We keep losing small assembly jobs where the customer only has to pick a part up, carry it across a pallet and set it down. I want a two-axis linear robot, X and Y, that sits on a bench and covers 400 x 300 mm. It should carry 5 kg including the tool, with the weight centred up to 60 mm off the mounting face. Both axes run at 1,200 mm/s, accelerate at 4 m/s² fully loaded and come back to a point within 0.02 mm. Plan on 400 a year at no more than €2,400 each to build, without the cabinet.

The tool is usually a vertical slide, so its mounting face must be upright. Our tools are 100 mm wide, hang down beside the machine, and fix with four M5 on a 70 mm square plus two 4 mm dowels 70 mm apart on the upright centre line. Pallets come in from the front, so nothing may stand on that side. Behind the robot runs a feeder track up to 80 mm high; only the last 150 mm at one end is free. Keep the length under 850 mm and everything below a shelf 700 mm above the bench. One fitter lifts it, so 18 kg at most. Some customers bolt it down from above, some from below.

Our cabinet has two 200 V drives, 200 W together, plus a backup battery, and it shorts the motors on a stop or power cut. Its cables end in M12 plugs: per axis one K-coded power (four poles and earth) and one A-coded 8-pole for position. It works indoors, dry, behind a guard, so IP20 will do. Nothing may drop when the power fails, it must know its position at switch-on without a homing run, and hitting an end of travel while teaching at 250 mm/s must do no damage.

---

**What 5 kg at full reach asks**

1. **Roll on the base.** The tool's centre runs from 119 to 419 mm off the base's centre line. With an arm of about 4 kg, taken at its mid-length of 186 mm, and a tool carriage of 0.7 kg, the roll is 50 N x 0.419 + 40 N x 0.186 + 7 N x 0.419 = 31 N·m. This sizes the base's guides and the joint between the axes.
2. **Thrust.** X moves about 15.6 kg, counting payload, screw and rotor. At 4 m/s² with some 20 N of friction it needs 15.6 x 4 + 20 = 82 N. To reach 1,200 mm/s within half its 300 mm stroke, Y needs 1.2² / (2 x 0.15) = 4.8 m/s². It moves about 7 kg, so 54 N.

**Leaving the pallet side and the feeder free**

3. **One base and a cantilevered arm.** A gantry would be stiffer, but its second support stands where the pallets come in. A second driven base of about 8 kg would also bring 16 kg to 24 kg.
4. **The arm lies on its side.** Its carriage then presents an upright tool face. A flat arm would need an angle plate on the tool carriage, which both axes would carry out to full reach. Here the angle is a bracket at the root. The arm's underside is 107 mm above the bench, 27 mm over the feeder track.
5. **Cables go overhead.** A drag chain beside the base would lie where the feeder runs. A free-standing 30 mm tube, about 950 mm long, arches from a fixed box behind the motor end to a box on the arm. The fixed box takes the last 106 mm of the base's length.

**1,200 mm/s and 0.02 mm from the same drive**

6. **Ball screws of 20 mm lead.** A toothed belt is cheaper, but its stretch and tooth play typically cost more than 0.02 mm. The lead gives 3,600 rpm at top speed; a 10 mm lead would need 7,200, beyond the motor's 6,000. Repeatability comes from the preloaded nut, so rolled screws serve, and they cost less than ground ones. The screws are 15 mm on X and 12 mm on Y.
7. **The same 100 W motor on both axes.** Its 0.32 N·m gives 2π x 0.9 x 0.32 / 0.02 = 90 N continuous, and 0.95 N·m gives 268 N peak. It sits in line with the screw. A folded motor would shorten the slide, but adds a belt and a side housing, and the in-line base is only 750 mm long.
8. **One end fixed, one floating.** Two 7000 angular-contact bearings in the motor housing take thrust both ways. A 608 at the far end slides in its bore, so the screw can grow with heat. A double-disc coupling takes up to 0.12 mm of offset between screw and motor.
9. **Absolute 17-bit encoders.** The cabinet's battery keeps the turn count, so there is no homing run and no limit switch. Both axes are level, so neither needs a holding brake.

**Rails for a load that always hangs to one side**

10. **Two rails on X, one on Y.** X has two 15 mm rails 51 mm apart with four blocks. Roll puts 31 / 0.051 / 2 = 304 N on a block. Weight and the payload's offset along X bring it to about 390 N at rest, and accelerating at 4 m/s² adds about 100 N sideways, against a rating of 4.61 kN. On Y the payload twists the carriage by 50 N x 0.117 m = 5.9 N·m, or about 200 N on each ball row of each block, again rated 4.61 kN, so one rail is enough.
11. **Channel bodies.** Each slide is an aluminium channel with its rails on the floor. The base is 102 mm wide and the arm 72 mm, to keep weight off the cantilever. A rigid cover leaves a slit on each side, through which the carriage reaches out. A sealing band would keep out more dirt, but IP20 doesn't ask for it and the price doesn't favour it.

**Squaring the arm, and stopping it**

12. **A bracket that pivots.** The arm rests on the bracket's ledge and is held by four M6. Four M8 hold the bracket to the table. It turns on one 4 mm dowel, while the other stands in a 4.5 mm hole 90 mm away. That gives 0.25 / 90 x 300 = 0.8 mm of setting each way over 300 mm.
13. **Urethane buffers.** Beyond each software limit lie 8 mm of free travel, then two buffers, 8 mm high on X and 4 mm on Y. At 250 mm/s X brings ½ x 15.6 x 0.25² = 0.5 J, and the motor's 268 N adds up to 1.1 J over 4 mm. I estimate that a pair takes 7 J on X and 3.5 J on Y at half its height.

**How each piece is made at 400 a year**

- Bodies, carriages, motor housings, table and bracket: 6063-T6 extrusions, sawn, then milled where something seats or has to pass. The dies pay because a base body cut from solid would start at 12.7 kg and end near 3.3 kg.
- Covers: 6061-T6 extrusions, sawn and drilled.
- End blocks: milled from 6061-T6 plate.
- Caps: moulded in ABS, with 1.5° of draft.
- Boxes: 5052 sheet, laser-cut and folded. Trays: S355 sheet, zinc plated so that earth joints conduct.
- Retainers and plate nuts: laser-cut steel. Spacers: turned and ground C45.
- Bought: motors, couplings, screws, rails, bearings, buffers, connectors, tube and fittings.

**Cables**

- Each motor has a 6 mm power cable and a 5 mm encoder cable, ending at M12 connectors in the fixed box.
- The arm's cables unplug inside its box. Tube and fittings have a 25 mm bore, so the harness is made on the bench and comes out whole.
- Separate earth wires run to the base and the arm.

**Building and servicing it**

1. Press the master rail to its shoulder and screw it down. Add the second rail, blocks and carriage. Run the carriage to both ends before tightening the second rail.
2. Fit the bearing unit, then pass the screw in from the front. Add spacer, lock nut, coupling and motor.
3. Fit the end blocks. Run the carriage to both ends, then tighten the front block and the nut's flange.
4. Fit covers and caps, then table, bracket and arm. Set the arm square within 0.05 mm in 300 and tighten the M8 to 25 N·m.
5. Fit trays, harness and boxes.
6. For service, the nut's grease nipple and flange screws are reached through the front end block once its cap is off. The rear end block comes off to free the motor.

**Check against the brief**

- Work area 400 x 300 mm: met by the two strokes.
- 5 kg, 60 mm off the face: met for the guides. Sag at full reach is to be tested; the arm's open channel is its soft point in twist.
- 1,200 mm/s: met, at 3,600 of 6,000 rpm. The X screw, 565 mm long with a core of about 12 mm, whirls near 7,000.
- 4 m/s²: met by estimate, 82 N of 268 N peak. That nears the 90 N continuous, and top speed lies above the motor's rated 3,000 rpm, so heating in hard duty is to be tested.
- 0.02 mm: to be tested, cold and warm. Each °C in the screw moves X's far end 0.006 mm, so the controller may have to correct for it.
- Tool face and pattern: met, four M5 on a 70 mm square and two 4 mm dowel holes 70 mm apart. A 100 mm tool clears the table by 15 mm at the software limit and 7 mm at the buffers.
- Pallet side and feeder: met, if the free end is on the right, seen from the front, and the track leaves room for the carriage, which reaches 3 mm past the base's side. The buyer must confirm both.
- Length: met, 750 of 850 mm. Height: met; even pulled into a straight-sided peak, the tube stays under 650 of 700 mm.
- Mass: about 16 kg by estimate; to be weighed.
- Bolting from above or below: met, with M5 through the floor (cover out) or M6 into the underside.
- Drives and plugs: met, two 100 W motors at 200 V, each with a K-coded inlet (four pins and earth) and an A-coded 8-pole socket. Pin layout and encoder protocol are still to be matched to the drives.
- IP20: the slits open about 10 mm, less than the 12.5 mm probe; to be tested. Fine dust gets in.
- Power failure: met for both axes, which are level; a vertical slide or gripper on the tool needs its own brake or lock. Stops from full speed are estimated at 65 mm on X and 35 mm on Y; to be tested.
- Position at switch-on: met while the battery holds. If the count is lost, the axis must creep onto its rear buffers.
- Teaching collision: energy well inside the buffers' estimate; to be tested. A runaway at full speed brings 11 J on X and is not covered. This stays open: it takes longer buffers, or drives that limit the speed near the ends of travel.
- €2,400: not costed, so not shown; quotes for 400 a year must be added up before release. Rolled screws, extrusions, plain covers and parts shared by both axes serve it.

design.py (build123d, millimetres) builds the pieces and their assembly, and ends with product, the parts list, where each made piece names the folder of its shop programs. Its other words: bodies: what moves as one, the first standing still; joins: how the copies of a body hold; joints: a tree, each at 0 in the pose drawn; flexible: thin and springy; stops: copies that meet at the end of a range; couples: gears, screws, belts and cables; cables: drawn only; order: each copy with the way it comes from, and how far; show: about six seconds of the product at work; stands: false if it is held, hung or bolted down; mounted: what a wall, door or bench holds; yearly: how many are made in a year; spec: the ratings, loads, sizes and flows of such a product; drives: what moves each axis; tools: tool points with their payload; unit: two parts of one bought reducer or screw. Part 1 of 2:

FILE: design.py
"""Two-axis Cartesian robot: a ball-screw base slide (X) carries a cantilevered ball-screw arm (Y) that lies on its side."""
import math
from types import SimpleNamespace

from build123d import *


# Each slide has its own frame: u runs along it toward the motor, v across it, w up from its mounting face.
X = SimpleNamespace(
    length=750, width=102, height=81, wall_top=63, slot=25, cap=8, cap_foot=(0, 4), cover_half=41, cover=3, wing_top=70.5, wings=54,
    stroke=400, travelled=316, end_block=14, carriage=126,
    seat=9, rails=(-25.5, 25.5), datum_side=1, axis=47, blocks=(35, 100), deck=70, pad_top=75, pad_half=54,
    screw=15, nut=32, nut_body=41, flange=53, flange_flats=(34, 53), flange_room=50, nut_circle=42,
    bolt_v=37, buffer=8, buffer_place=(32, 31), cap_screws=(38, 33), cap_thread=4, cover_screws=(-9, 9), lead_side=1, earths=(674, 687, 700), earth_w=8)
Y = SimpleNamespace(
    length=630, width=72, height=67, wall_top=54, slot=24, cap=4, cap_foot=(4, 7), cover_half=28, cover=3.5, wing_top=63.5, wings=62,
    stroke=300, travelled=250, end_block=16, carriage=100, pad_top=70, pad_half=40.5,
    cap_screws=(19, 29), cap_thread=3, cover_screws=(0,),
    seat=7, rails=(0,), datum_side=-1, axis=41, blocks=(35, 78), deck=62,
    screw=12, nut=24, nut_body=40, flange=42, flange_flats=(28, 37), flange_room=30, nut_circle=32,
    bolt_v=20, buffer=4, buffer_place=(23, 41), lead_side=-1, earths=(598,), earth_w=5)
SLIDES = (X, Y)
LEAD, OVERTRAVEL = 20, 8
RUN_GAP, FIT_GAP, LEAD_IN, EDGE = 1.5, 0.5, 0.5, 0.4
PITCH = {2.5: 0.45, 3: 0.5, 4: 0.7, 5: 0.8, 6: 1, 8: 1.25}
CLEARANCE = {2.5: 2.9, 3: 3.4, 4: 4.5, 5: 5.5, 6: 6.6, 8: 9}
COUNTERBORE = {3: 6, 4: 8, 5: 9}
HEAD = {2.5: 4.5, 3: 5.5, 4: 7, 6: 10, 8: 13}  # ISO 4762
KEY = {2.5: 2, 3: 2.5, 4: 3, 6: 5, 8: 6}
DOWEL, DOWEL_PRESS, DOWEL_LENGTH, DOWEL_DEPTH, DOWEL_DRILL = 4, 3.97, 10, 5.5, 3.8
DOWEL_SLOT = (5, 4.03)  # the oblong hole for the second dowel of a pair

# Bodies; the T-slots take M4 plate nuts
WALL_LOW, WALL_HIGH, WALL_STEP = 7.5, 4.5, 8
SLOT_MOUTH, SLOT_LIP, SLOT_WIDTH, SLOT_DEPTH = 4.4, 2, 7.4, 5.7
GROOVE_WIDTH, GROOVE_DEPTH, BOLT_GRIP, FOOT_THREAD, LONG_GRIP = 15.2, 3, 5.5, 8, 32.5
# The base is bolted down by M5 from above, outside the rails, or by M6 into blind threads under its walls, and pinned by two dowels
BENCH_PITCH, BENCH_FIRST_BOLT, BENCH_BOLT_V, BENCH_SINK, BENCH_FIRST_THREAD, BENCH_THREAD_V, BENCH_DOWELS = 200, 100, 38.5, 5.5, 50, 45, ((150, 0), (550, 0))
NOTCH_LENGTH, NOTCH_BELOW_AXIS = 26, 11.5  # way for the arm motor's leads
# Covers and caps
CROWN_HALF, CROWN_FLAT, CROWN_DROP, CROWN_RADIUS, SHOULDER_RADIUS, COVER_EDGE = 18, 14, 2.5, 60, 6, 71.5
X_CAP_WALL, X_CAP_SHOULDER, X_CAP_CORNER, X_CAP_EDGE, EAR_LENGTH = 2.5, 77.5, 15, 3.5, 13
Y_CAP_WALL, Y_CAP_CORNER, Y_CAP_EDGE = 2, 9, 1.5
CAP_NOTCH, CAP_RIB, CAP_ROOT, X_CAP_ROOT, DRAFT = 3, 1.4, 0.7, 1, 1.5
COVER_THREAD, END_FOOT_WIDTH, END_FOOT_HEIGHT, KEY_HOLE, NOZZLE_HOLE = 6.5, 14, 7, 4.5, 7
# Miniature profile rail, size 15
RAIL_WIDTH, RAIL_HEIGHT, RAIL_WAIST, RAIL_PITCH, RAIL_SINK = 15, 10, 12.6, 40, 4.5
BLOCK_TOP, BLOCK_GAP, BLOCK_WIDTH, BLOCK_LENGTH, BLOCK_STEEL, BLOCK_HOLES, BLOCK_THREAD = 16, 4, 32, 42.1, 26.7, (20, 25), 4
NIPPLE_FLATS, NIPPLE_HEIGHT, NIPPLE_STUD, NIPPLE_DROP = 4, 4.5, 3, 3  # M3 grease nipples of blocks and nuts
# Carriages
BLOCK_GRIP, DATUM_WIDTH, DATUM_HEIGHT = 4.5, 8, 3  # the blocks of the master rail lie against a rib under the sole
FLANGE_THICK, NUT_SINK, NUT_ANGLES = 10, 4.4, (60, 120, 240, 300)
NUT_FLOAT = 0.2  # a side: the nut centres itself on the screw before its flange is tightened
CHANNEL_V, CHANNEL_WIDTH, CHANNEL_FLOOR = 26, 12, 37
TOOL_PITCH = 70  # four M5 on a square, two dowel holes between them
# Motor housings, measured from the face that meets the carriage
HOUSING, WING_RADIUS, NECK_RADIUS = 73, 5, 3.5
RECESS, RECESS_WIDTH, BOSS_WIDTH, SHOULDER, SHOULDER_BORE, CHAMBER, PILOT_DEPTH, MOTOR_THREAD = 5, 36, 44, 3, 21, 29, 5, 10
WINDOW_AT, WINDOW_LENGTH, WINDOW_WIDTH, WINDOW_RADIUS, HOUSING_BOLTS, HOUSING_DOWELS = 45, 36, 20, 5.5, (22, 48), ((20, 13), (63, -13))
FIXED_BEARING, FLOATING_BEARING, FLOATING_INSET = (10, 26, 8, 15.1), (8, 22, 7, 12.5), 2.5  # 7000 and 608: bore, outside, width, inner ring
BEARING_PROUD = 0.8  # the pair stands out of its seat, so that the retainer clamps the outer rings at their least width by ISO 492
RETAINER, RETAINER_THICK, RETAINER_BORE, RETAINER_PITCH, COUNTERSINK = 34, 4, 21, 25, 6.72
SPACER, SPACER_OUTSIDE, SPACER_BORE, SPACER_CHAMFER, LOCK_NUT, LOCK_NUT_FLATS = 4, 15, 10.1, 0.3, 7, 14
JOURNAL, JOURNAL_THREAD, DRIVE_END, FLOATING_JOURNAL, COUNTERHOLD = 29, 11, 12, 10, 4
ABUTMENT, ABUTMENT_LENGTH = 15, 4  # plain collar of both screws; a 7000 bearing needs 12.5
CLIP_GROOVE, CLIP_SLOT, CLIP_THICK = 7.6, 0.9, 0.8  # DIN 471
COUPLING_AT, COUPLING, COUPLING_OUTSIDE, COUPLING_HUB, CLAMP_OFFSET, CLAMP_SEAT = 35, 28, 20, 10, 6.5, 3
COUPLING_RING, COUPLING_PASSAGE = 5, 8.5  # the ring between its two disc packs, and their bore
BUFFER, BUFFER_STUD = 10, 6
# 100 W servomotor with the usual 40 flange: pilot 30, bolt circle 46, shaft 8
MOTOR, MOTOR_LENGTH, MOTOR_FLANGE, ENCODER_LENGTH, PILOT, MOTOR_CIRCLE, SHAFT, SHAFT_LENGTH = 40, 74, 5, 19, 30, 46, 8, 25
OUTLETS, OUTLET_FACE = {"power": 51, "encoder": 63}, 23  # its two flying leads leave one side
CABLE = {"power": 6, "encoder": 5}
# Latching connectors of the arm's motor; neither nose enters the other's receptacle
PLUG_NOSE = {"power": (9, 9), "encoder": (13, 7)}
PLUG_WALL, PLUG_DEPTH, PLUG_BACK, PLUG_KEY, RECEPTACLE, RECEPTACLE_LUG, RECEPTACLE_THREAD = 1.5, 8, 7, 2, 17, (8, 4.2), 3
LATCH_WIDTH, LATCH_THICK, LATCH_AT, LATCH_RAMP, LATCH_BARB, LATCH_PLAY = 4, 1, 5, 2.5, 0.8, 0.2
RECEPTACLE_PLACES, LUG_SIDE = {"power": (0, 16, 195), "encoder": (8, 39, 0)}, {"power": 1, "encoder": -1}  # on the moving tray's back: x and z of the mouth, and the way it faces
# Table and joining bracket, measured from the carriage's front end
TABLE, TABLE_TOP, TABLE_RADIUS = 150, 94, 6
TABLE_SCREWS, TABLE_SCREW_V, TABLE_SINK, TABLE_DOWEL = (36, 70, 112), 48, 7, 53
ARM_BACK, ARM_HEIGHT, ARM_REACH = 77, 143, 501  # a tool as wide as the pads clears the table up to the buffers
BRACKET_TOE, BRACKET_WALL, BRACKET_BASE, BRACKET_TOP, BRACKET_FILLET = 12, 11, 14, 171, 3
BRACKET_BOLTS, BRACKET_BOLT_V, BRACKET_DOWEL, ARM_BOLTS = (103, 139), 30, (132, 45), (90, 40)
SETTING_HOLE = 4.5  # the bracket turns on its first dowel, as far as this hole round the second allows, to set the arm square
# Boxes and tube
BOX_X, BOX_Y, MOVING_BOX_HEIGHT, MOVING_BOX_AT, FIXED_BOX_AT, FIXED_BOX_HEIGHT = 86, 76, 50, 89, 687, 62
BOX_SHEET, TRAY_SHEET, SEAM = 1.5, 2, 0.2
BLANK_HOLE, BLANK_HEAD, BLANK_PITCH, BLANK_DROP = 25, 30, 38, 29
TRAY_FLANGE, TRAY_BACK, MOVING_TRAY_BACK, BOX_SCREW_RISE, BOX_SCREW_SIDE, FIXED_SCREW_SIDE, FRONT_FLANGE = 13, 32, 44, 8, 35, 22, 11
FOOT_WIDTH, FOOT_SCREW = 20, 46
PLATE_NUT, PLATE_NUT_PITCH, TRAY_WINDOW = (72, 7, 3), 60, (23, NOTCH_LENGTH)
CLINCH_HOLE, CLINCH_SHANK, CLINCH_BODY, CLINCH_HEIGHT = 4.2, 0.9, 6.3, 1.5  # self-clinching nut M3
CONNECTOR_HOLE, CONNECTOR_PITCH, CONNECTOR_DROP, CONNECTOR_FLANGE, CONNECTOR_FACE, INLET_BARREL = 16.2, 25, 15, (19, 3), 7, 11  # M12 panel connectors with an M16 body
CONNECTOR_BACK, CONNECTOR_TAIL, PIGTAIL_OFFSET, PIN_CIRCLE = 14, 15, 5, 5.5  # their potted backs
TUBE, COLLAR, COLLAR_HEIGHT, COLLAR_FLATS, COLLAR_HEX = 30, 45, 25, 42, 8
ARCH = [("base", 724, 355, 0), ("base", 675, 482, -30), ("arm", 556, 548, -90), ("arm", 468, 508, -138), ("arm", 411, 366, -176)]  # the tube's line: body, x, z and lean from upright
EARTH_HOLE, EARTH_WIRE, LUG_LENGTH, LUG_BARREL, LUG_THICK = 5, 2.2, 17, 4.3, 0.75
WASHER, LOCK_WASHER, TOOTHED_WASHER = (4.3, 9, 0.8), (4.1, 7.6, 0.9), (3.2, 6, 0.4)  # ISO 7089 and DIN 127 B for M4, DIN 6797 A for M3: bore, outside, thickness
FITTING_THREAD, FITTING_HOLE, FITTING_TAIL, FITTING_FLOOR = 32, 32.3, 9, 10
PASSAGE = 25  # bore of tube, fittings and the base's lead hole; a connector passes it beside a cable
INSERT_LENGTH, INSERT_RIM, INSERT_SQUEEZE, INSERT_SLIT, CORE_OFFSET, SPARE_HOLE, SPARE_OFFSET, SPARE_SKIN = 8, 1, 0.2, 0.2, 5.5, 6, 7, 0.5
CORE = {"power": CORE_OFFSET, "encoder": -CORE_OFFSET}
# Cable runs, from the middle of each box's underside; the loops let a box be lifted off and laid aside
FIXED_RUNS = {
    "X power": [(12, -5, 16), (-12, -13, 18), (-30, -1, 29), (-26, 19, 43), (-3, 25, 51), (16, 8, 50)],
    "X encoder": [(17, -8, 30), (1, -19, 15), (-21, -11, 14), (-25, 7, 28), (-7, 14, 40), (16, 0, 40)],
    "Y power": [(1, 10, 26), (3, 2, 36)],
    "Y encoder": [(-20, 8, 25), (-11, 0, 35)],
    "X earth": [(14, -3, 24), (-1, 13, 7), (11, 31, 24), (14, 6, 45)],
    "Y earth": [(-26, -1, 39), (-32, -9, 13), (-6, 2, 11), (1, -9, 42)],
    "arm earth": [(10, -16, 50), (25, 0, 52), (26, 17, 33), (1, 7, 21)]}
MOVING_RUNS = {
    "Y power": [(5, 3, 14), (26, -6, 6), (38, -22, 19), (28, -32, 39), (4, -31, 43), (-24, -17, 22), (-30, 0, 11), (-24, 20, 10)],
    "Y encoder": [(9, 12, 14), (-5, 28, 5), (-27, 30, 13), (-34, 14, 32), (-19, -8, 38), (9, -20, 38), (31, -9, 45), (36, 16, 42)],
    "motor power": [(-3, -25, 16), (23, -17, 34), (36, 0, 38), (34, 20, 30)],
    "motor encoder": [(-21, -6, 7), (-29, 12, 26), (-24, 24, 35)],
    "arm earth": [(-5, -2, 13), (-30, 24, 6), (-39, 27, 29), (-23, 7, 34)]}

for s in SLIDES:
    s.half = s.width / 2
    s.inner = s.half - WALL_LOW
    s.floor = s.seat + GROOVE_DEPTH
    s.under_cover = s.height - s.cover
    s.sole = s.seat + BLOCK_TOP
    s.front = s.cap + s.end_block
    s.carriage_at = s.front + s.buffer + OVERTRAVEL + s.travelled
    s.nut_at = s.carriage_at + FLANGE_THICK
    s.housing_at = s.front + 2 * (s.buffer + OVERTRAVEL) + s.stroke + s.carriage
    s.shoulder_at = s.housing_at + RECESS - BEARING_PROUD
    s.motor_at = s.housing_at + HOUSING
    s.leads_at = s.motor_at + sum(OUTLETS.values()) / 2
    s.span = round(s.shoulder_at - s.front + FLOATING_INSET)
    s.rail = s.housing_at - s.front - 2
    s.rail_at = (s.front + s.housing_at) / 2
    s.rail_count = int((s.rail - 12) // RAIL_PITCH) + 1
    # The first rail is the master and lies against a shoulder of its groove; a second is free in its groove, and is set parallel by the carriage.
    s.grooves = [s.rails[0] - s.datum_side * (GROOVE_WIDTH - RAIL_WIDTH) / 2, *s.rails[1:]]
    s.datum = s.rails[0] + s.datum_side * BLOCK_WIDTH / 2
    s.ends = (s.cap + s.end_block / 2, s.length - s.cap - s.end_block / 2)
    s.rail_holes = [(s.rail_at + (k - (s.rail_count - 1) / 2) * RAIL_PITCH, v) for v in s.rails for k in range(s.rail_count)]
    s.housing_holes = [(u, side * s.bolt_v) for u in HOUSING_BOLTS for side in (-1, 1)]
    s.end_holes = [(u, v) for u in s.ends for v in (s.rails if s is X else (-s.bolt_v, s.bolt_v))]
    s.floor_holes = [(s.housing_at + u, v) for u, v in s.housing_holes]
    s.floor_dowels = [(s.housing_at + u, v) for u, v in HOUSING_DOWELS]
    s.buffer_holes = [(side * s.buffer_place[0], s.buffer_place[1]) for side in (-1, 1)]
    s.nipple = (0, -s.nut_circle / 2)
    s.cover_holes = [(u, v) for u in s.ends for v in s.cover_screws]
    s.cap_holes = [(side * s.cap_screws[0], s.cap_screws[1]) for side in (-1, 1)]
    s.block_holes = [(u + a * BLOCK_HOLES[0] / 2, v + b * BLOCK_HOLES[1] / 2) for v in s.rails for u in s.blocks for a in (-1, 1) for b in (-1, 1)]
    s.nut_holes = [(s.nut_circle / 2 * math.cos(math.radians(a)), s.nut_circle / 2 * math.sin(math.radians(a))) for a in NUT_ANGLES]
ARM_X = X.carriage_at + ARM_BACK
X.frame = Location()
Y.frame = Location(Plane((ARM_X, -ARM_REACH, ARM_HEIGHT), x_dir=(0, 1, 0), z_dir=(-1, 0, 0)))
BENCH_BOLTS = [(BENCH_FIRST_BOLT + k * BENCH_PITCH, side * BENCH_BOLT_V) for k in range(3) for side in (-1, 1)]
BENCH_THREADS = [(BENCH_FIRST_THREAD + k * BENCH_PITCH, side * BENCH_THREAD_V) for k in range(4) for side in (-1, 1)]
ARM_HOLES = [(a * ARM_BOLTS[0] / 2, b * ARM_BOLTS[1] / 2) for a in (-1, 1) for b in (-1, 1)]
TOOL_HOLES = [(Y.carriage / 2 + a * TOOL_PITCH / 2, b * TOOL_PITCH / 2) for a in (-1, 1) for b in (-1, 1)]
TOOL_DOWELS = [(Y.carriage / 2, side * TOOL_PITCH / 2) for side in (-1, 1)]
TABLE_HOLES = [(u, side * TABLE_SCREW_V) for u in TABLE_SCREWS for side in (-1, 1)]
TABLE_DOWELS = [(TABLE_DOWEL, side * TABLE_SCREW_V) for side in (-1, 1)]
BRACKET_HOLES = [(u, side * BRACKET_BOLT_V) for u in BRACKET_BOLTS for side in (-1, 1)]
BRACKET_DOWELS = [(BRACKET_DOWEL[0], side * BRACKET_DOWEL[1]) for side in (-1, 1)]
RETAINER_HOLES = [(a * RETAINER_PITCH / 2, b * RETAINER_PITCH / 2) for a in (-1, 1) for b in (-1, 1)]
MOTOR_HOLES = [(side * MOTOR_CIRCLE / 8 ** 0.5,) * 2 for side in (-1, 1)]
BEARING_PAIR = 2 * FIXED_BEARING[2]
BEARING_SEAT = BEARING_PAIR - BEARING_PROUD
MOVING_BOX = Vector(ARM_X - Y.height + BOX_X / 2, MOVING_BOX_AT, ARM_HEIGHT + Y.half)  # middle of its underside
FIXED_BOX = Vector(FIXED_BOX_AT, X.half + BOX_Y / 2, 0)  # its tray lies on the bench
SLOT_IN_BOX = ARM_X - Y.slot - MOVING_BOX.X
WINDOW_IN_BOX = (ARM_X - Y.axis - MOVING_BOX.X, Y.leads_at - ARM_REACH - MOVING_BOX.Y)
MOVING_EARTH = (ARM_X - Y.earth_w - MOVING_BOX.X, Y.earths[0] - ARM_REACH - MOVING_BOX.Y)
FIXED_EARTHS = [(u - FIXED_BOX.X, X.earth_w) for u in X.earths]
ON_TRAY = {kind: Pos(x, y) * Rot(0, 0, turn) for kind, (x, y, turn) in RECEPTACLE_PLACES.items()}
LUG_HOLE = {kind: (RECEPTACLE_LUG[0] / 2 - RECEPTACLE, LUG_SIDE[kind] * (wide / 2 + PLUG_WALL + RECEPTACLE_LUG[0] / 2)) for kind, (wide, _) in PLUG_NOSE.items()}
RECEPTACLE_HOLES = [tuple((place * Pos(*LUG_HOLE[kind])).position)[:2] for kind, place in ON_TRAY.items()]
MOVING_TRAY_HOLES = [(SLOT_IN_BOX, k * PLATE_NUT_PITCH - FOOT_SCREW) for k in range(2)]
FIXED_TRAY_HOLES = [(side * PLATE_NUT_PITCH / 2, X.slot) for side in (-1, 1)]
CONNECTORS = {"X encoder": (CONNECTOR_PITCH, CONNECTOR_DROP), "X power": (CONNECTOR_PITCH, CONNECTOR_DROP + CONNECTOR_PITCH),
              "Y power": (0, CONNECTOR_DROP + CONNECTOR_PITCH), "Y encoder": (-CONNECTOR_PITCH, CONNECTOR_DROP + CONNECTOR_PITCH)}
UP, DOWN, AHEAD, BACK = (0, 0, 1), (0, 0, -1), (1, 0, 0), (-1, 0, 0)
ABOVE, BELOW = (Align.CENTER, Align.CENTER, Align.MIN), (Align.CENTER, Align.CENTER, Align.MAX)


def wall(turn, reach, height, span, holes=(), ears=0):
    """A folded wall: the way it faces, its outer face, its height, where its bend starts and ends, its holes (along, up, diameter), and how far it laps the corners."""
    return SimpleNamespace(turn=turn, reach=reach, height=height, span=span, holes=holes, ears=ears)


# The boxes are drawn as they are folded: top down, walls up.
BOX_FLAT = (BOX_X / 2 - 2 * BOX_SHEET, BOX_Y / 2 - 2 * BOX_SHEET)
LONG_SIDE, SHORT_SIDE = (-BOX_FLAT[0], BOX_FLAT[0]), (-BOX_FLAT[1], BOX_FLAT[1])
MOVING_SCREW_DROP, FIXED_SCREW_DROP = MOVING_BOX_HEIGHT - BOX_SCREW_RISE, FIXED_BOX_HEIGHT - BOX_SCREW_RISE
MOVING_BOX_WALLS = [
    *[wall(turn, BOX_X / 2, MOVING_BOX_HEIGHT - FIT_GAP, SHORT_SIDE, [(0, BLANK_DROP, BLANK_HOLE)], BOX_SHEET - SEAM) for turn in (0, 180)],
    wall(90, BOX_Y / 2, MOVING_BOX_HEIGHT - FIT_GAP, LONG_SIDE, [*[(side * BLANK_PITCH / 2, BLANK_DROP, BLANK_HOLE) for side in (-1, 1)], (-BOX_SCREW_SIDE, MOVING_SCREW_DROP, CLEARANCE[3])], 2 * BOX_SHEET),
    wall(270, BOX_Y / 2, MOVING_BOX_HEIGHT - FIT_GAP, LONG_SIDE, [(side * BOX_SCREW_SIDE, MOVING_SCREW_DROP, CLEARANCE[3]) for side in (-1, 1)], 2 * BOX_SHEET)]
FOOT_NOTCH = (FOOT_WIDTH + 2 * FIT_GAP, TRAY_SHEET + FIT_GAP)
FIXED_BOX_EDGE = BOX_Y / 2 - FIT_GAP
FIXED_SIDE_HOLES = [(side * FIXED_SCREW_SIDE, FIXED_SCREW_DROP, CLEARANCE[3]) for side in (-1, 1)]
FIXED_BOX_WALLS = [
    wall(0, BOX_X / 2, FIXED_BOX_HEIGHT - FIT_GAP, (-BOX_FLAT[1], FIXED_BOX_EDGE), [*FIXED_SIDE_HOLES, (0, BLANK_DROP, BLANK_HOLE)]),  # with an entry for the tool's lines
    wall(180, BOX_X / 2, FIXED_BOX_HEIGHT - FIT_GAP, (-FIXED_BOX_EDGE, BOX_FLAT[1]), FIXED_SIDE_HOLES),
    wall(270, BOX_Y / 2, FIXED_BOX_HEIGHT - FIT_GAP, LONG_SIDE, [(x, drop, CONNECTOR_HOLE) for x, drop in CONNECTORS.values()], 2 * BOX_SHEET)]
MOVING_TRAY_FLAT = (BOX_X / 2 - BOX_SHEET - FIT_GAP, BOX_Y / 2 - BOX_SHEET - 2 * TRAY_SHEET)
MOVING_TRAY_WALLS = [
    wall(90, BOX_Y / 2 - BOX_SHEET, MOVING_TRAY_BACK, (-MOVING_TRAY_FLAT[0], MOVING_TRAY_FLAT[0]),
         [*[(side * BOX_SCREW_SIDE, BOX_SCREW_RISE, CLINCH_HOLE) for side in (-1, 1)], *[(-x, z, RECEPTACLE_THREAD) for x, z in RECEPTACLE_HOLES]]),
    wall(270, BOX_Y / 2 - BOX_SHEET, TRAY_FLANGE, (MOVING_TRAY_FLAT[0] - FRONT_FLANGE, MOVING_TRAY_FLAT[0]), [(BOX_SCREW_SIDE, BOX_SCREW_RISE, CLINCH_HOLE)])]
FIXED_TRAY_FLAT = (BOX_X / 2 - BOX_SHEET - 2 * TRAY_SHEET, BOX_Y / 2 - 2 * TRAY_SHEET)
FIXED_TRAY_WALLS = [
    *[wall(turn, BOX_X / 2 - BOX_SHEET, TRAY_FLANGE, (-FIXED_SCREW_SIDE - 7, FIXED_SCREW_SIDE + 7), [(side * FIXED_SCREW_SIDE, BOX_SCREW_RISE, CLINCH_HOLE) for side in (-1, 1)]) for turn in (0, 180)],
    wall(270, BOX_Y / 2, TRAY_BACK, (-FIXED_TRAY_FLAT[0], FIXED_TRAY_FLAT[0]), [*[(*hole, CLEARANCE[4]) for hole in FIXED_TRAY_HOLES], *[(*hole, EARTH_HOLE) for hole in FIXED_EARTHS]])]


# ---- Sketches and holes that several pieces use

def outline(corners):
    """A closed outline through corners (x, y) or (x, y, radius)."""
    with BuildSketch() as sketch:
        Polygon(*[c[:2] for c in corners], align=None)
        for x, y, radius in (c for c in corners if len(c) == 3):
            fillet(sketch.vertices().sort_by_distance((x, y, 0))[0], radius)
    return sketch.sketch


def symmetric(half):
    """The same from its right half, bottom to top."""
    return outline([*half, *[(-c[0], *c[1:]) for c in reversed(half)]])


def level(w, spots, way=UP):
    """Places (u, v) on a level face."""
    return Locations(*[Location(Plane((u, v, w), z_dir=way)) for u, v in spots])


def upright(u, spots, way, axis=0):
    """Places (v, w) on an end face."""
    return Locations(*[Location(Plane((u, v, axis + w), z_dir=way)) for v, w in spots])


def beside(s, spots):
    """Places (u, w) on the wall that faces a slide's box."""
    return Locations(*[Location(Plane((u, s.lead_side * s.half, w), z_dir=(0, s.lead_side, 0))) for u, w in spots])


def bore(d, depth, lead_in=0):
    Cylinder(d / 2, depth, align=BELOW, mode=Mode.SUBTRACT)
    if lead_in:
        Cone(d / 2, d / 2 + lead_in, lead_in, align=BELOW, mode=Mode.SUBTRACT)


def tap_drill(d):
    return round(d - PITCH[d] + 0.001, 1)


def tapped(d, depth):
    """A blind thread, with three pitches of drilled hole under it."""
    bore(d, depth)
    bore(tap_drill(d), depth + 3 * PITCH[d])


def dowel_hole(d=DOWEL):
    """Reamed and blind; under size in the piece that the dowel is pressed into."""
    bore(d, DOWEL_DEPTH, EDGE)
    bore(DOWEL_DRILL, DOWEL_DEPTH + 1)


def dowel_slot(pair, grown=0):
    """The oblong hole for the second dowel of a pair; it points at the first."""
    (u0, v0), (u1, v1) = pair
    with BuildSketch() as slot:
        with Locations((u1, v1)):
            SlotOverall(*[size + 2 * grown for size in DOWEL_SLOT], rotation=math.degrees(math.atan2(v1 - v0, u1 - u0)))
    return slot.sketch


def dowel_seats(w, pair):
    """In an underside: a round hole that locates the piece, and an oblong one that only keeps it from turning."""
    with level(w, pair[:1], DOWN):
        dowel_hole()
    with level(w, pair[1:], DOWN):
        bore(DOWEL_DRILL, DOWEL_DEPTH + 1)
    extrude(Pos(0, 0, w) * dowel_slot(pair), amount=DOWEL_DEPTH, dir=UP, mode=Mode.SUBTRACT)
    extrude(Pos(0, 0, w) * dowel_slot(pair, EDGE), amount=EDGE, dir=UP, taper=45, mode=Mode.SUBTRACT)


def counterbored(d, sink, through):
    bore(COUNTERBORE[d], sink)
    bore(CLEARANCE[d], through)


# ---- Extruded sections

def body_section(s):
    lip, back = s.half - SLOT_LIP, s.half - SLOT_DEPTH
    slot = [(s.half, SLOT_MOUTH / 2, EDGE), (lip, SLOT_MOUTH / 2, EDGE), (lip, SLOT_WIDTH / 2, EDGE), (back, SLOT_WIDTH / 2, EDGE)]
    return symmetric([(s.half, 0, 1), *[(v, s.slot - w, r) for v, w, r in slot], *[(v, s.slot + w, r) for v, w, r in reversed(slot)],
                      (s.half, s.wall_top, 1), (s.half - WALL_HIGH, s.wall_top, 1), (s.half - WALL_HIGH, s.slot + WALL_STEP + WALL_LOW - WALL_HIGH, 2),
                      (s.inner, s.slot + WALL_STEP, 2), (s.inner, s.floor, EDGE)])


def crown(grown):
    """The right half of the base cover's outer face, moved outward by grown, from its edge to its crest."""
    return [(X.cover_half + grown, X.height - CROWN_DROP + grown, SHOULDER_RADIUS + grown), (CROWN_HALF, X.height + grown, CROWN_RADIUS + grown)]


def x_cover_section():
    return symmetric([*crown(-X.cover)[::-1], (X.cover_half - X.cover, COVER_EDGE, 1), (X.cover_half, COVER_EDGE, 1), *crown(0)])


def y_cover_section():
    return symmetric([(Y.cover_half, Y.under_cover, EDGE), (Y.cover_half, Y.height, 2)])


def carriage_section(s):
    low, high, wing = s.inner - 1, s.half - WALL_HIGH - RUN_GAP, s.wall_top + RUN_GAP
    step, pad = s.slot + WALL_STEP + WALL_LOW - WALL_HIGH, s.cover_half + RUN_GAP
    half = [(low, s.sole, 1), (low, step, 2), (high, step + high - low, 2), (high, wing, EDGE), (s.pad_half, wing, 1), (s.pad_half, s.pad_top, EDGE), (pad, s.pad_top, EDGE), (pad, s.deck, 1)]
    if s is X:
        outer, inner = CHANNEL_V + CHANNEL_WIDTH / 2, CHANNEL_V - CHANNEL_WIDTH / 2
        half += [(outer, s.deck, 1), (outer, CHANNEL_FLOOR, 4), (inner, CHANNEL_FLOOR, 4), (inner, s.deck, 1)]
    with BuildSketch() as sketch:
        add(symmetric(half))
        with Locations((s.datum + s.datum_side * DATUM_WIDTH / 2, s.sole)):
            RectangleRounded(DATUM_WIDTH, 2 * DATUM_HEIGHT, EDGE)
        with Locations((0, s.axis)):
            Circle(ABUTMENT / 2 + 1, mode=Mode.SUBTRACT)
    return sketch.sketch


def winged(s, top):
    """The lower right half of what stands on the floor and fills the slits with two wings."""
    side, wing = s.inner - FIT_GAP, s.wall_top + FIT_GAP
    return [(side, s.floor, 1), (side, wing, NECK_RADIUS), (s.half, wing, EDGE), (s.half, top, WING_RADIUS)]


def housing_section(s):
    top = s.under_cover - FIT_GAP
    half = [*winged(s, s.wing_top), (s.cover_half - 4, s.wing_top, 5), (CROWN_FLAT, top, 5)] if s is X else winged(s, top)
    with BuildSketch() as sketch:
        add(symmetric(half))
        with Locations((0, s.axis)):
            Circle(SHOULDER_BORE / 2, mode=Mode.SUBTRACT)
    return sketch.sketch


def end_block_corners(s):
    if s is Y:
        return winged(s, s.wing_top)
    side, arch, inner, outer = s.inner - FIT_GAP, s.seat + END_FOOT_HEIGHT, s.rails[1] - END_FOOT_WIDTH / 2, s.rails[1] + END_FOOT_WIDTH / 2
    return [(inner, arch, NECK_RADIUS), (inner, s.seat, 1), (outer, s.seat, 1), (outer, arch, NECK_RADIUS), (side, arch, 1), (side, s.wing_top - RUN_GAP, 2), (CROWN_FLAT, s.under_cover)]


def end_block_section(s):
    return symmetric(end_block_corners(s))


def table_section():
    shoulder, crest = crown(RUN_GAP)
    return symmetric([crest, (*shoulder[:2], SHOULDER_RADIUS - 1), (shoulder[0], X.pad_top, EDGE), (X.pad_half, X.pad_top, EDGE), (X.pad_half, TABLE_TOP, TABLE_RADIUS)])


def bracket_section():
    """In the plane of u and w."""
    toe, behind, ledge, base = ARM_BACK - BRACKET_TOE, ARM_BACK + BRACKET_WALL, ARM_HEIGHT - Y.half, TABLE_TOP + BRACKET_BASE
    return outline([(toe, TABLE_TOP, EDGE), (TABLE, TABLE_TOP, EDGE), (TABLE, base, 2), (behind, base, BRACKET_FILLET), (behind, BRACKET_TOP, 2), (ARM_BACK, BRACKET_TOP, 1), (ARM_BACK, ledge), (toe, ledge, 1)])


# ---- Pieces of the slides

def slide_body(s):
    with BuildPart() as body:
        with BuildSketch(Plane.YZ.offset(s.cap)):
            add(body_section(s))
            with Locations(*[(v, s.floor) for v in s.grooves]):
                Rectangle(GROOVE_WIDTH, 2 * GROOVE_DEPTH, mode=Mode.SUBTRACT)
        extrude(amount=s.length - 2 * s.cap)
        with level(s.seat, s.rail_holes):
            bore(3, s.seat)
        with level(s.floor, s.floor_holes):
            bore(4, s.floor)
        with level(s.floor, s.floor_dowels):
            dowel_hole(DOWEL_PRESS)
        with beside(s, [(u, s.earth_w) for u in s.earths]):  # left bare for the earth screws
            tapped(4, FOOT_THREAD)
        if s is X:
            with beside(s, [(s.leads_at, s.axis)]):
                bore(PASSAGE, WALL_LOW + 1, LEAD_IN)
            with level(s.seat, s.end_holes):
                bore(4, s.seat)
            with level(s.floor, BENCH_BOLTS):
                counterbored(5, BENCH_SINK, s.floor)
            with level(0, BENCH_THREADS, DOWN):
                tapped(6, FOOT_THREAD)
            with level(0, BENCH_DOWELS, DOWN):
                dowel_hole()
        else:
            with Locations((s.leads_at, s.lead_side * (s.half - WALL_LOW / 2), s.axis - NOTCH_BELOW_AXIS)):
                Box(NOTCH_LENGTH, 2 * WALL_LOW, s.height, align=ABOVE, mode=Mode.SUBTRACT)
            with level(0, s.end_holes, DOWN):
                counterbored(4, s.floor - BOLT_GRIP, s.floor)
            with level(s.floor, [(ARM_REACH + u, v) for u, v in ARM_HOLES]):
                bore(6, s.floor)
    return body.part


def make_x_body():
    return slide_body(X)


def make_y_body():
    return slide_body(Y)


def slide_cover(s, section):
    with BuildPart() as cover:
        with BuildSketch(Plane.YZ.offset(s.cap + FIT_GAP)):
            add(section)
        extrude(amount=s.length - 2 * (s.cap + FIT_GAP))
        with level(s.height, s.cover_holes):
            bore(CLEARANCE[4], s.cover)
    return cover.part


def make_x_cover():
    return slide_cover(X, x_cover_section())


def make_y_cover():
    return slide_cover(Y, y_cover_section())


def slide_carriage(s):
    with BuildPart() as carriage:
        with BuildSketch(Plane.YZ):
            add(carriage_section(s))
        extrude(amount=s.carriage)
        Box(2 * FLANGE_THICK, s.flange_room, s.height, align=ABOVE, mode=Mode.SUBTRACT)  # the nut's flange lies flush in the front end
        with upright(FLANGE_THICK, [(0, 0)], BACK, s.axis):
            bore(s.nut + 2 * NUT_FLOAT, s.nut_body + 1, LEAD_IN)
        with upright(FLANGE_THICK, s.nut_holes, BACK, s.axis):
            tapped(4, FOOT_THREAD)
        with level(s.deck, s.block_holes):
            counterbored(3, s.deck - s.sole - BLOCK_GRIP, s.deck - s.sole)
        pad = s.pad_top - s.wall_top - RUN_GAP
        with level(s.pad_top, TABLE_HOLES if s is X else TOOL_HOLES):
            bore(4 if s is X else 5, pad)
        with level(s.pad_top, TABLE_DOWELS if s is X else TOOL_DOWELS):
            dowel_hole(DOWEL_PRESS if s is X else DOWEL)
    return carriage.part


def make_x_carriage():
    return slide_carriage(X)


def make_y_carriage():
    return slide_carriage(Y)


def slide_housing(s):
    with BuildPart() as housing:
        with BuildSketch(Plane.YZ):
            add(housing_section(s))
        extrude(amount=HOUSING)
        with Locations((0, 0, 0)):  # room for the retainer
            Box(2 * RECESS, RECESS_WIDTH, s.height, align=ABOVE, mode=Mode.SUBTRACT)
        with Locations(*[(HOUSING, side * (BOSS_WIDTH + s.half) / 2, 0) for side in (-1, 1)]):
            Box(2 * (HOUSING - s.wings), s.half, s.height, align=ABOVE, mode=Mode.SUBTRACT)
        with upright(RECESS, [(0, 0)], BACK, s.axis):
            bore(FIXED_BEARING[1], BEARING_SEAT, LEAD_IN)
        with upright(HOUSING, [(0, 0)], AHEAD, s.axis):
            bore(CHAMBER, HOUSING - RECESS - BEARING_SEAT - SHOULDER)
            bore(PILOT, PILOT_DEPTH, LEAD_IN)
        with BuildSketch(Plane.XY.offset(s.axis)):  # window for the key of the coupling's clamps
            with Locations((WINDOW_AT, 0)):
                RectangleRounded(WINDOW_LENGTH, WINDOW_WIDTH, WINDOW_RADIUS)
        extrude(amount=s.height - s.axis, mode=Mode.SUBTRACT)
        with upright(RECESS, RETAINER_HOLES, BACK, s.axis):
            tapped(3, FOOT_THREAD)
        with upright(0, s.buffer_holes, BACK):
            tapped(3, FOOT_THREAD)
        with upright(HOUSING, MOTOR_HOLES, AHEAD, s.axis):
            tapped(4, MOTOR_THREAD)
        with level(s.under_cover, s.housing_holes):
            counterbored(4, s.under_cover - s.floor - LONG_GRIP, s.under_cover - s.floor)
        dowel_seats(s.floor, HOUSING_DOWELS)
    return housing.part


def make_x_housing():
    return slide_housing(X)


def make_y_housing():
    return slide_housing(Y)


def slide_end_block(s):
    """The same block carries cover and cap at both ends, and at the front the screw's floating bearing. The rear one comes off to free the motor."""
    middle = s.end_block / 2
    with BuildPart() as block:
        with BuildSketch(Plane.YZ):
            add(end_block_section(s))
        extrude(amount=s.end_block)
        with upright(s.end_block, [(0, 0)], AHEAD, s.axis):
            bore(FLOATING_BEARING[1], s.end_block, LEAD_IN)
        with upright(s.end_block, s.cap_holes, AHEAD):
            bore(s.cap_thread, s.end_block)
        with upright(s.end_block, s.buffer_holes, AHEAD):
            tapped(3, FOOT_THREAD)
        with upright(s.end_block, s.nut_holes, AHEAD, s.axis):  # with the cap off, key and grease gun reach the nut through these
            bore(KEY_HOLE, s.end_block)
        with upright(s.end_block, [s.nipple], AHEAD, s.axis):
            bore(NOZZLE_HOLE, s.end_block)
        if s is X:  # its feet stand on the rail seats, and are screwed from above, as the bench hides the underside
            with level(s.under_cover, [(middle, v) for v in s.rails]):
                counterbored(4, s.under_cover - s.seat - LONG_GRIP, s.under_cover - s.seat)
        else:
            with level(s.floor, [(middle, side * s.bolt_v) for side in (-1, 1)], DOWN):
                tapped(4, FOOT_THREAD)
        with level(s.under_cover, [(middle, v) for v in s.cover_screws]):
            tapped(4, COVER_THREAD)
    return block.part


def make_x_end_block():
    return slide_end_block(X)


def make_y_end_block():
    return slide_end_block(Y)


def cap_outline(s, inset=0):
    foot = (s.half - inset, s.cap_foot[0] + inset, s.cap_foot[1] - inset)
    if s is X:
        return symmetric([foot, (s.half - inset, X_CAP_SHOULDER - inset, X_CAP_CORNER - inset), (CROWN_HALF, s.height + FIT_GAP - inset, CROWN_RADIUS - inset)])
    return symmetric([foot, (s.half - inset, s.height - inset, Y_CAP_CORNER - inset)])


def drafted(d, height, widens=False):
    """A round boss or pin that stands on its place, with draft."""
    return d / 2, d / 2 + (1 if widens else -1) * height * math.tan(math.radians(DRAFT)), height


def cap_room(s, thick):
    """The hollow behind a cap's face, less its bosses and rib."""
    depth = s.cap - thick
    with BuildPart() as room:
        with BuildSketch() as plan:
            add(cap_outline(s, thick))
            with Locations(*[(side * (s.half + 1), s.slot) for side in (-1, 1)]):
                Circle(CAP_NOTCH + thick, mode=Mode.SUBTRACT)
            fillet(plan.vertices().filter_by_position(Axis.Y, s.slot - CAP_NOTCH - thick, s.slot + CAP_NOTCH + thick), 2)
        extrude(amount=depth, dir=UP, taper=DRAFT)
        with Locations(*s.cap_holes):
            Cone(*drafted(2 * s.cap_thread + 2 * thick, depth, True), align=ABOVE, mode=Mode.SUBTRACT)
        if s is X:
            with BuildSketch(Plane.XY.offset(depth)):
                with Locations((0, s.height / 2)):
                    Rectangle(CAP_RIB, s.height)
            extrude(amount=-depth + FIT_GAP, taper=DRAFT, mode=Mode.SUBTRACT)
        fillet(room.edges().group_by(Axis.Z)[-1], X_CAP_ROOT if s is X else CAP_ROOT)
    return room.part


def slide_cap(s, thick, edge):
    """Its back lies on z = 0; x is the slide's v, y its w."""
    with BuildPart() as cap:
        extrude(cap_outline(s), amount=s.cap, dir=UP, taper=DRAFT)
        fillet(cap.faces().sort_by(Axis.Z)[-1].edges(), edge)
        with Locations(*[(side * (s.half + 1), s.slot) for side in (-1, 1)]):  # notches in line with the T-slots
            Cone(*drafted(2 * CAP_NOTCH, s.cap, True), align=ABOVE, mode=Mode.SUBTRACT)
        add(cap_room(s, thick), mode=Mode.SUBTRACT)
        with Locations(*[(v, w, thick) for v, w in s.cap_holes]):
            Cone(*drafted(2 * (s.cap_thread + CAP_ROOT), s.cap - thick, True), align=ABOVE, mode=Mode.SUBTRACT)
        fillet(cap.edges(Select.LAST).group_by(Axis.Z)[0], CAP_ROOT)
        with level(thick, s.cap_holes):
            bore(CLEARANCE[s.cap_thread], thick)
        if s is X:
            with BuildSketch() as ears:  # they close the ends of the slits
                add(cap_outline(s))
                add(cap_outline(s, thick), mode=Mode.SUBTRACT)
                Rectangle(2 * s.width, 2 * (s.wall_top + FIT_GAP), mode=Mode.SUBTRACT)
                Rectangle(2 * (s.cover_half + FIT_GAP), 2 * s.width, mode=Mode.SUBTRACT)
            extrude(ears.sketch, amount=EAR_LENGTH, dir=DOWN, taper=DRAFT)
    return cap.part


def make_x_cap():
    return slide_cap(X, X_CAP_WALL, X_CAP_EDGE)


def make_y_cap():
    return slide_cap(Y, Y_CAP_WALL, Y_CAP_EDGE)


def make_table():
    """It bridges the base's cover."""
    with BuildPart() as table:
        with BuildSketch(Plane.YZ):
            add(table_section())
        extrude(amount=TABLE)
        with level(TABLE_TOP, TABLE_HOLES):
            counterbored(4, TABLE_SINK, TABLE_TOP - X.pad_top)
        with level(TABLE_TOP, BRACKET_HOLES):
            bore(8, TABLE_TOP - X.pad_top)
        with level(TABLE_TOP, BRACKET_DOWELS):
            dowel_hole(DOWEL_PRESS)
        dowel_seats(X.pad_top, TABLE_DOWELS)
    return table.part


def make_bracket():
    """The arm rests on its ledge and is bolted to its upright"""
    with BuildPart() as bracket:
        with BuildSketch(Plane.XZ):
            add(bracket_section())
        extrude(amount=X.pad_half, both=True)
        with level(TABLE_TOP, BRACKET_HOLES, DOWN):
            bore(CLEARANCE[8], BRACKET_BASE)
        with level(TABLE_TOP, BRACKET_DOWELS[:1], DOWN):
            dowel_hole()
        with level(TABLE_TOP, BRACKET_DOWELS[1:], DOWN):
            bore(SETTING_HOLE, DOWEL_DEPTH, EDGE)
        with upright(ARM_BACK, ARM_HOLES, BACK, ARM_HEIGHT):
            bore(CLEARANCE[6], BRACKET_WALL)
    return bracket.part


def retainer_outline():
    with BuildSketch() as sketch:
        RectangleRounded(RETAINER, RETAINER, 3)
        Circle(RETAINER_BORE / 2, mode=Mode.SUBTRACT)
    return sketch.sketch


def make_retainer():
    with BuildPart() as retainer:
        extrude(retainer_outline(), amount=RETAINER_THICK)
        with level(RETAINER_THICK, RETAINER_HOLES):
            CounterSinkHole(CLEARANCE[3] / 2, COUNTERSINK / 2, counter_sink_angle=90)
    return retainer.part


def make_spacer():
    with BuildPart() as spacer:
        Cylinder(SPACER_OUTSIDE / 2, SPACER, align=ABOVE)
        Hole(SPACER_BORE / 2)
        chamfer(spacer.edges().filter_by(GeomType.CIRCLE).group_by(Axis.Z)[-1], SPACER_CHAMFER)
    return spacer.part


# ---- Boxes

def wall_face(w, thick):
    """The flat part of a wall, with its holes; it begins where the bend ends."""
    middle, length = sum(w.span) / 2, w.span[1] - w.span[0]
    with BuildSketch() as face:
        with Locations((middle, w.height)):
            Rectangle(length, w.height - 2 * thick, align=(Align.CENTER, Align.MAX))
            if w.ears:
                Rectangle(length + 2 * w.ears, w.height - 2 * thick - FIT_GAP, align=(Align.CENTER, Align.MAX))
        for along, up, d in w.holes:
            with Locations((along, up)):
                Circle(d / 2, mode=Mode.SUBTRACT)
    return face.sketch


def folded(floor, walls, thick):
    """A floor on z = 0 with its walls folded up, at an inner radius of one thickness."""
    with BuildPart() as sheet:
        extrude(floor, amount=thick, dir=UP)
        for w in walls:
            turned = Rot(0, 0, w.turn)
            with BuildSketch(Plane(turned * Plane.XZ.offset(-w.span[1]).location)):
                with Locations((w.reach - 2 * thick, 2 * thick)):
                    Circle(2 * thick)
                    Circle(thick, mode=Mode.SUBTRACT)
                    Rectangle(2 * thick, 2 * thick, align=(Align.MIN, Align.MAX), mode=Mode.INTERSECT)
            extrude(amount=w.span[1] - w.span[0])
            with BuildSketch(Plane(turned * Plane.YZ.offset(w.reach).location)):
                add(wall_face(w, thick))
            extrude(amount=-thick)
    return sheet.part


def box_top(edge):
    with BuildSketch() as top:
        add(outline([(-BOX_FLAT[0], -BOX_FLAT[1]), (BOX_FLAT[0], -BOX_FLAT[1]), (BOX_FLAT[0], edge), (-BOX_FLAT[0], edge)]))
        Circle(FITTING_HOLE / 2, mode=Mode.SUBTRACT)
    return top.sketch


def make_moving_box():
    with BuildPart() as box:
        add(folded(box_top(BOX_FLAT[1]), MOVING_BOX_WALLS, BOX_SHEET))
        with Locations((SLOT_IN_BOX, BOX_Y / 2, MOVING_BOX_HEIGHT)):  # the tray's foot passes under the front wall
            Box(FOOT_NOTCH[0], 4 * BOX_SHEET, FOOT_NOTCH[1], align=BELOW, mode=Mode.SUBTRACT)
    return box.part


def make_fixed_box():
    return folded(box_top(FIXED_BOX_EDGE), FIXED_BOX_WALLS, BOX_SHEET)


def moving_tray_floor():
    with BuildSketch() as floor:
        Rectangle(2 * MOVING_TRAY_FLAT[0], 2 * MOVING_TRAY_FLAT[1])
        with Locations((SLOT_IN_BOX, -FOOT_SCREW + 8)):
            RectangleRounded(FOOT_WIDTH, 30, 4)
        with Locations(WINDOW_IN_BOX):
            RectangleRounded(*TRAY_WINDOW, 1.5, mode=Mode.SUBTRACT)
        with Locations(*MOVING_TRAY_HOLES):
            Circle(CLEARANCE[4] / 2, mode=Mode.SUBTRACT)
        with Locations(MOVING_EARTH):
            Circle(EARTH_HOLE / 2, mode=Mode.SUBTRACT)
    return floor.sketch


def make_moving_tray():
    return folded(moving_tray_floor(), MOVING_TRAY_WALLS, TRAY_SHEET)


def fixed_tray_floor():
    with BuildSketch() as floor:
        Rectangle(2 * FIXED_TRAY_FLAT[0], 2 * FIXED_TRAY_FLAT[1])
    return floor.sketch


def make_fixed_tray():
    return folded(fixed_tray_floor(), FIXED_TRAY_WALLS, TRAY_SHEET)


def make_plate_nut():
    with BuildPart() as nut:
        with BuildSketch():
            RectangleRounded(*PLATE_NUT[:2], 2)
            with GridLocations(PLATE_NUT_PITCH, 1, 2, 1):
                Circle(2, mode=Mode.SUBTRACT)
        extrude(amount=PLATE_NUT[2])
    return nut.part


# ---- Bought units

def rail_section(play=0):
    side, waist, h = RAIL_WIDTH / 2 + play, RAIL_WAIST / 2 + play, RAIL_HEIGHT
    return symmetric([(side, -play), (side, 0.45 * h), (waist, 0.58 * h), (waist, 0.68 * h), (side, 0.8 * h), (side, 0.95 * h + play), (side - 0.05 * h, h + play)])


def make_rail(s):
    with BuildPart() as rail:
        with BuildSketch(Plane.YZ):
            add(rail_section())
        extrude(amount=s.rail / 2, both=True)
        with Locations((0, 0, RAIL_HEIGHT)):
            with GridLocations(RAIL_PITCH, 1, s.rail_count, 1):
                CounterBoreHole(1.75, COUNTERBORE[3] / 2, RAIL_SINK)
    return rail.part


def make_guide_block():
    with BuildPart() as block:
        with Locations((0, 0, BLOCK_GAP)):
            Box(BLOCK_STEEL, BLOCK_WIDTH, BLOCK_TOP - BLOCK_GAP, align=ABOVE)
            Box(BLOCK_LENGTH - 4, BLOCK_WIDTH - 1, BLOCK_TOP - BLOCK_GAP - 0.6, align=ABOVE)  # ball returns
            Box(BLOCK_LENGTH, BLOCK_WIDTH - 2, BLOCK_TOP - BLOCK_GAP - 1, align=ABOVE)  # oil-bearing end seals
        with BuildSketch(Plane.YZ):
            add(rail_section(0.1))
        extrude(amount=BLOCK_LENGTH, both=True, mode=Mode.SUBTRACT)
        with Locations((0, 0, BLOCK_TOP)):
            with GridLocations(*BLOCK_HOLES, 2, 2):
                bore(3, BLOCK_THREAD)
        with upright(BLOCK_LENGTH / 2, [(0, BLOCK_TOP - NIPPLE_DROP)], AHEAD):
            bore(3, NIPPLE_STUD + 1)
    return block.part


def make_ball_screw(s):
    """Its shoulder for the fixed bearings lies on z = 0, and the thread above; the ball track is drawn plain"""
    far, tail, clip = FLOATING_BEARING[0] / 2, JOURNAL + DRIVE_END, s.span + FLOATING_BEARING[2]
    end, near = s.span + FLOATING_JOURNAL, FIXED_BEARING[0] / 2
    with BuildPart() as screw:
        with BuildSketch(Plane.XZ):
            Polygon((0, -tail), (SHAFT / 2 - EDGE, -tail), (SHAFT / 2, EDGE - tail), (SHAFT / 2, -JOURNAL), (near - EDGE, -JOURNAL), (near, EDGE - JOURNAL), (near, 0),
                    (s.screw / 2, 0), (s.screw / 2, s.span), (far, s.span), (far, clip), (CLIP_GROOVE / 2, clip), (CLIP_GROOVE / 2, clip + CLIP_SLOT), (far, clip + CLIP_SLOT),
                    (far, end - EDGE), (far - EDGE, end), (0, end), align=None)
        revolve(axis=Axis.Z)
        Cylinder(ABUTMENT / 2, ABUTMENT_LENGTH, align=ABOVE)
        with BuildSketch(Plane.XY.offset(end)):  # a key holds it here while the lock nut is tightened
            RegularPolygon(COUNTERHOLD / 2, 6, major_radius=False)
        extrude(amount=-COUNTERHOLD, mode=Mode.SUBTRACT)
    return screw.part


def make_ball_nut(s):
    """Its flange seats on x = 0."""
    with BuildPart() as nut:
        with BuildSketch(Plane.YZ):
            Circle(s.flange / 2)
            Rectangle(*s.flange_flats, mode=Mode.INTERSECT)
        extrude(amount=-FLANGE_THICK)
        with BuildSketch(Plane.YZ):
            Circle(s.nut / 2 - 0.02)
        extrude(amount=s.nut_body)
        chamfer(nut.faces().sort_by(Axis.X)[-1].edges(), LEAD_IN)
        with upright(-FLANGE_THICK, [(0, 0)], BACK):
            bore(s.screw, FLANGE_THICK + s.nut_body)
        with upright(-FLANGE_THICK, s.nut_holes, BACK):
            bore(7.5, NUT_SINK)
            bore(CLEARANCE[4], FLANGE_THICK)
        with upright(-FLANGE_THICK, [s.nipple], BACK):
            bore(3, NIPPLE_STUD + 1)
    return nut.part


def make_nipple():
    with BuildPart() as nipple:
        with BuildSketch():
            RegularPolygon(NIPPLE_FLATS / 2, 6, major_radius=False)
        extrude(amount=NIPPLE_HEIGHT / 2)
        Cone(NIPPLE_FLATS / 2 - 0.2, 1, NIPPLE_HEIGHT, align=ABOVE)
        Cylinder(1.5, NIPPLE_STUD, align=BELOW)
        Hole(0.5)
    return nipple.part


def make_inner_ring(size):
    d, _, width, land = size
    with BuildPart() as ring:
        Cylinder(land / 2, width, align=ABOVE)
        Hole(d / 2)
    return ring.part

def make_outer_ring(size):
    _, outside, width, land = size
    with BuildPart() as ring:
        Cylinder(outside / 2, width, align=ABOVE)
        chamfer(ring.edges().filter_by(GeomType.CIRCLE), 0.3)
        Hole(land / 2 + 0.05)
    return ring.part


def make_lock_nut():
    with BuildPart() as nut:
        with BuildSketch():
            RegularPolygon(LOCK_NUT_FLATS / 2, 6, major_radius=False)
        extrude(amount=LOCK_NUT)
        Cylinder(SPACER_OUTSIDE / 2 + 1, 2, align=ABOVE)
        Hole(FIXED_BEARING[0] / 2)
    return nut.part


def make_circlip():
    inner = CLIP_GROOVE / 2
    with BuildPart() as ring:
        with BuildSketch():
            with Locations((0, 0.3)):
                Circle(inner + 1.2)
            with Locations((0, -inner - 0.6)):
                RectangleRounded(6.6, 4, 1)
            Circle(inner, mode=Mode.SUBTRACT)
            Rectangle(1.8, 2 * inner, align=(Align.CENTER, Align.MAX), mode=Mode.SUBTRACT)
            with Locations((-2.1, -5.2), (2.1, -5.2)):
                Circle(0.6, mode=Mode.SUBTRACT)
        extrude(amount=CLIP_THICK)
    return ring.part


CLAMPS = (COUPLING_HUB / 2, COUPLING - COUPLING_HUB / 2)


def make_coupling():
    """Two slit hubs, and two packs of steel discs with a ring between them, along x."""
    with BuildPart() as coupling:
        with upright(0, [(0, 0)], AHEAD):
            Cylinder(COUPLING_OUTSIDE / 2 - 1.5, COUPLING, align=ABOVE)
        with Locations(*[Plane.YZ.offset(u) for u in CLAMPS]):
            Cylinder(COUPLING_OUTSIDE / 2, COUPLING_HUB)
        with Locations(Plane.YZ.offset(COUPLING / 2)):
            Cylinder(COUPLING_OUTSIDE / 2, COUPLING_RING)
            Cylinder(COUPLING_PASSAGE / 2, COUPLING - 2 * COUPLING_HUB, mode=Mode.SUBTRACT)
        with upright(COUPLING, [(0, 0)], AHEAD):
            bore(SHAFT, COUPLING)
        with Locations(*[(u, COUPLING_OUTSIDE / 4, 0) for u in CLAMPS]):
            Box(COUPLING_HUB, COUPLING_OUTSIDE / 2, 1, mode=Mode.SUBTRACT)
        with level(COUPLING_OUTSIDE / 2, [(u, CLAMP_OFFSET) for u in CLAMPS]):
            bore(5, COUPLING_OUTSIDE / 2 - CLAMP_SEAT)
            bore(CLEARANCE[2.5], COUPLING_OUTSIDE / 2)
            bore(2.5, COUPLING_OUTSIDE)
    return coupling.part


def outlet_plane(kind):
    return Plane((OUTLETS[kind], OUTLET_FACE, 0), x_dir=(1, 0, 0), z_dir=(0, 1, 0))


def make_motor():
    """Its flange lies on x = 0; the encoder is in its rear cap, and both leads leave toward +y."""
    with BuildPart() as motor:
        with BuildSketch(Plane.YZ):
            RectangleRounded(MOTOR, MOTOR, 2)
        extrude(amount=MOTOR_FLANGE)
        with BuildSketch(Plane.YZ):
            add(symmetric([(MOTOR / 2 - 3, -MOTOR / 2), (MOTOR / 2, 3 - MOTOR / 2), (MOTOR / 2, MOTOR / 2 - 3), (MOTOR / 2 - 3, MOTOR / 2)]))
        extrude(amount=MOTOR_LENGTH - ENCODER_LENGTH)
        with BuildSketch(Plane.YZ):
            RectangleRounded(MOTOR - 1, MOTOR - 1, 8)
        extrude(amount=MOTOR_LENGTH)
        with upright(0, [(0, 0)], BACK):
            Cylinder(PILOT / 2 - 0.01, PILOT_DEPTH / 2, align=ABOVE)
        with upright(-PILOT_DEPTH, [(0, 0)], BACK):
            bore(SHAFT + 0.1, MOTOR_LENGTH - ENCODER_LENGTH + 2 * PILOT_DEPTH)
        with upright(MOTOR_LENGTH, MOTOR_HOLES, AHEAD):
            bore(COUNTERBORE[4] + 1, MOTOR_LENGTH - MOTOR_FLANGE)
            bore(CLEARANCE[4], MOTOR_LENGTH)
        for kind, d in CABLE.items():
            with Locations(outlet_plane(kind)):
                Cylinder(d / 2 + 1.5, OUTLET_FACE - MOTOR / 2 + 1, align=BELOW)
    return motor.part


def make_motor_shaft():
    with BuildPart() as shaft:
        with upright(-SHAFT_LENGTH, [(0, 0)], AHEAD):
            Cylinder(SHAFT / 2, SHAFT_LENGTH + MOTOR_LENGTH - ENCODER_LENGTH, align=ABOVE)
        chamfer(shaft.faces().sort_by(Axis.X)[0].edges(), EDGE)
    return shaft.part


def plug_size(kind):
    return [side + 2 * PLUG_WALL for side in PLUG_NOSE[kind]]


def plug_nose(kind, play=0):
    """One corner is cut off as the key."""
    y, z = [side / 2 + play for side in PLUG_NOSE[kind]]
    return Pos(0, plug_size(kind)[1] / 2) * outline([(-y, -z), (y, -z), (y, z - PLUG_KEY), (y - PLUG_KEY, z), (-y, z)])


def make_receptacle(kind):
    """It ends a lead of the motor. It lies on z = 0, and its mouth on x = 0 faces +x."""
    wide, high = plug_size(kind)
    with BuildPart() as receptacle:
        Box(RECEPTACLE, wide, high, align=(Align.MAX, Align.CENTER, Align.MIN))
        with Locations(LUG_HOLE[kind]):
            Box(RECEPTACLE_LUG[0], *RECEPTACLE_LUG, align=ABOVE)
            Hole(CLEARANCE[RECEPTACLE_THREAD] / 2)
        with BuildSketch(Plane.XZ):  # the latch's catch
            Polygon((-LATCH_AT, high), (LATCH_RAMP - LATCH_AT, high), (-LATCH_AT, high + LATCH_BARB), align=None)
        extrude(amount=LATCH_WIDTH / 2, both=True)
        with BuildSketch(Plane.YZ):
            add(plug_nose(kind, LATCH_PLAY / 2))
        extrude(amount=-PLUG_DEPTH - FIT_GAP, mode=Mode.SUBTRACT)
        chamfer(receptacle.faces().sort_by(Axis.X)[-1].inner_wires()[0].edges(), LEAD_IN)
    return receptacle.part


def make_plug(kind):
    """It ends a cable of the tube, and shrouds the live contacts."""
    wide, high = plug_size(kind)
    arm, hook = high + LATCH_BARB + LATCH_PLAY, -LATCH_AT - LATCH_PLAY / 2
    with BuildPart() as plug:
        with Locations((0, 0, high / 2)):
            Box(PLUG_BACK, wide, high - FIT_GAP, align=(Align.MIN, Align.CENTER, Align.CENTER))
        with BuildSketch(Plane.YZ):
            add(plug_nose(kind))
        extrude(amount=-PLUG_DEPTH)
        with BuildSketch(Plane.XZ):  # the latch
            Polygon((PLUG_BACK, high / 2), (PLUG_BACK, arm + LATCH_THICK), (hook - LATCH_RAMP, arm + LATCH_THICK), (hook - LATCH_RAMP, arm), (hook, high + LATCH_PLAY), (hook, arm),
                    (PLUG_BACK - 2 * LATCH_THICK, arm), (PLUG_BACK - 2 * LATCH_THICK, high / 2), align=None)
        extrude(amount=LATCH_WIDTH / 2, both=True)
    return plug.part


def make_buffer(s):
    with BuildPart() as buffer:
        Cylinder(BUFFER / 2, s.buffer, align=ABOVE)
        fillet(buffer.faces().sort_by(Axis.Z)[-1].edges(), 1)
        Cylinder(1.5, BUFFER_STUD, align=BELOW)
    return buffer.part


def make_tube_fitting():
    """The tube ends in its collar."""
    with BuildPart() as fitting:
        Cylinder(COLLAR / 2, COLLAR_HEIGHT, align=ABOVE)
        fillet(fitting.faces().sort_by(Axis.Z)[-1].edges(), 4)
        with BuildSketch():
            RegularPolygon(COLLAR_FLATS / 2, 6, major_radius=False)
        extrude(amount=COLLAR_HEX)
        Cylinder(FITTING_THREAD / 2, FITTING_TAIL, align=BELOW)
        with level(COLLAR_HEIGHT, [(0, 0)]):
            bore(TUBE + 0.4, COLLAR_HEIGHT - FITTING_FLOOR, LEAD_IN)
        with level(-FITTING_TAIL, [(0, 0)], DOWN):
            bore(PASSAGE, FITTING_TAIL + FITTING_FLOOR, LEAD_IN)
    return fitting.part
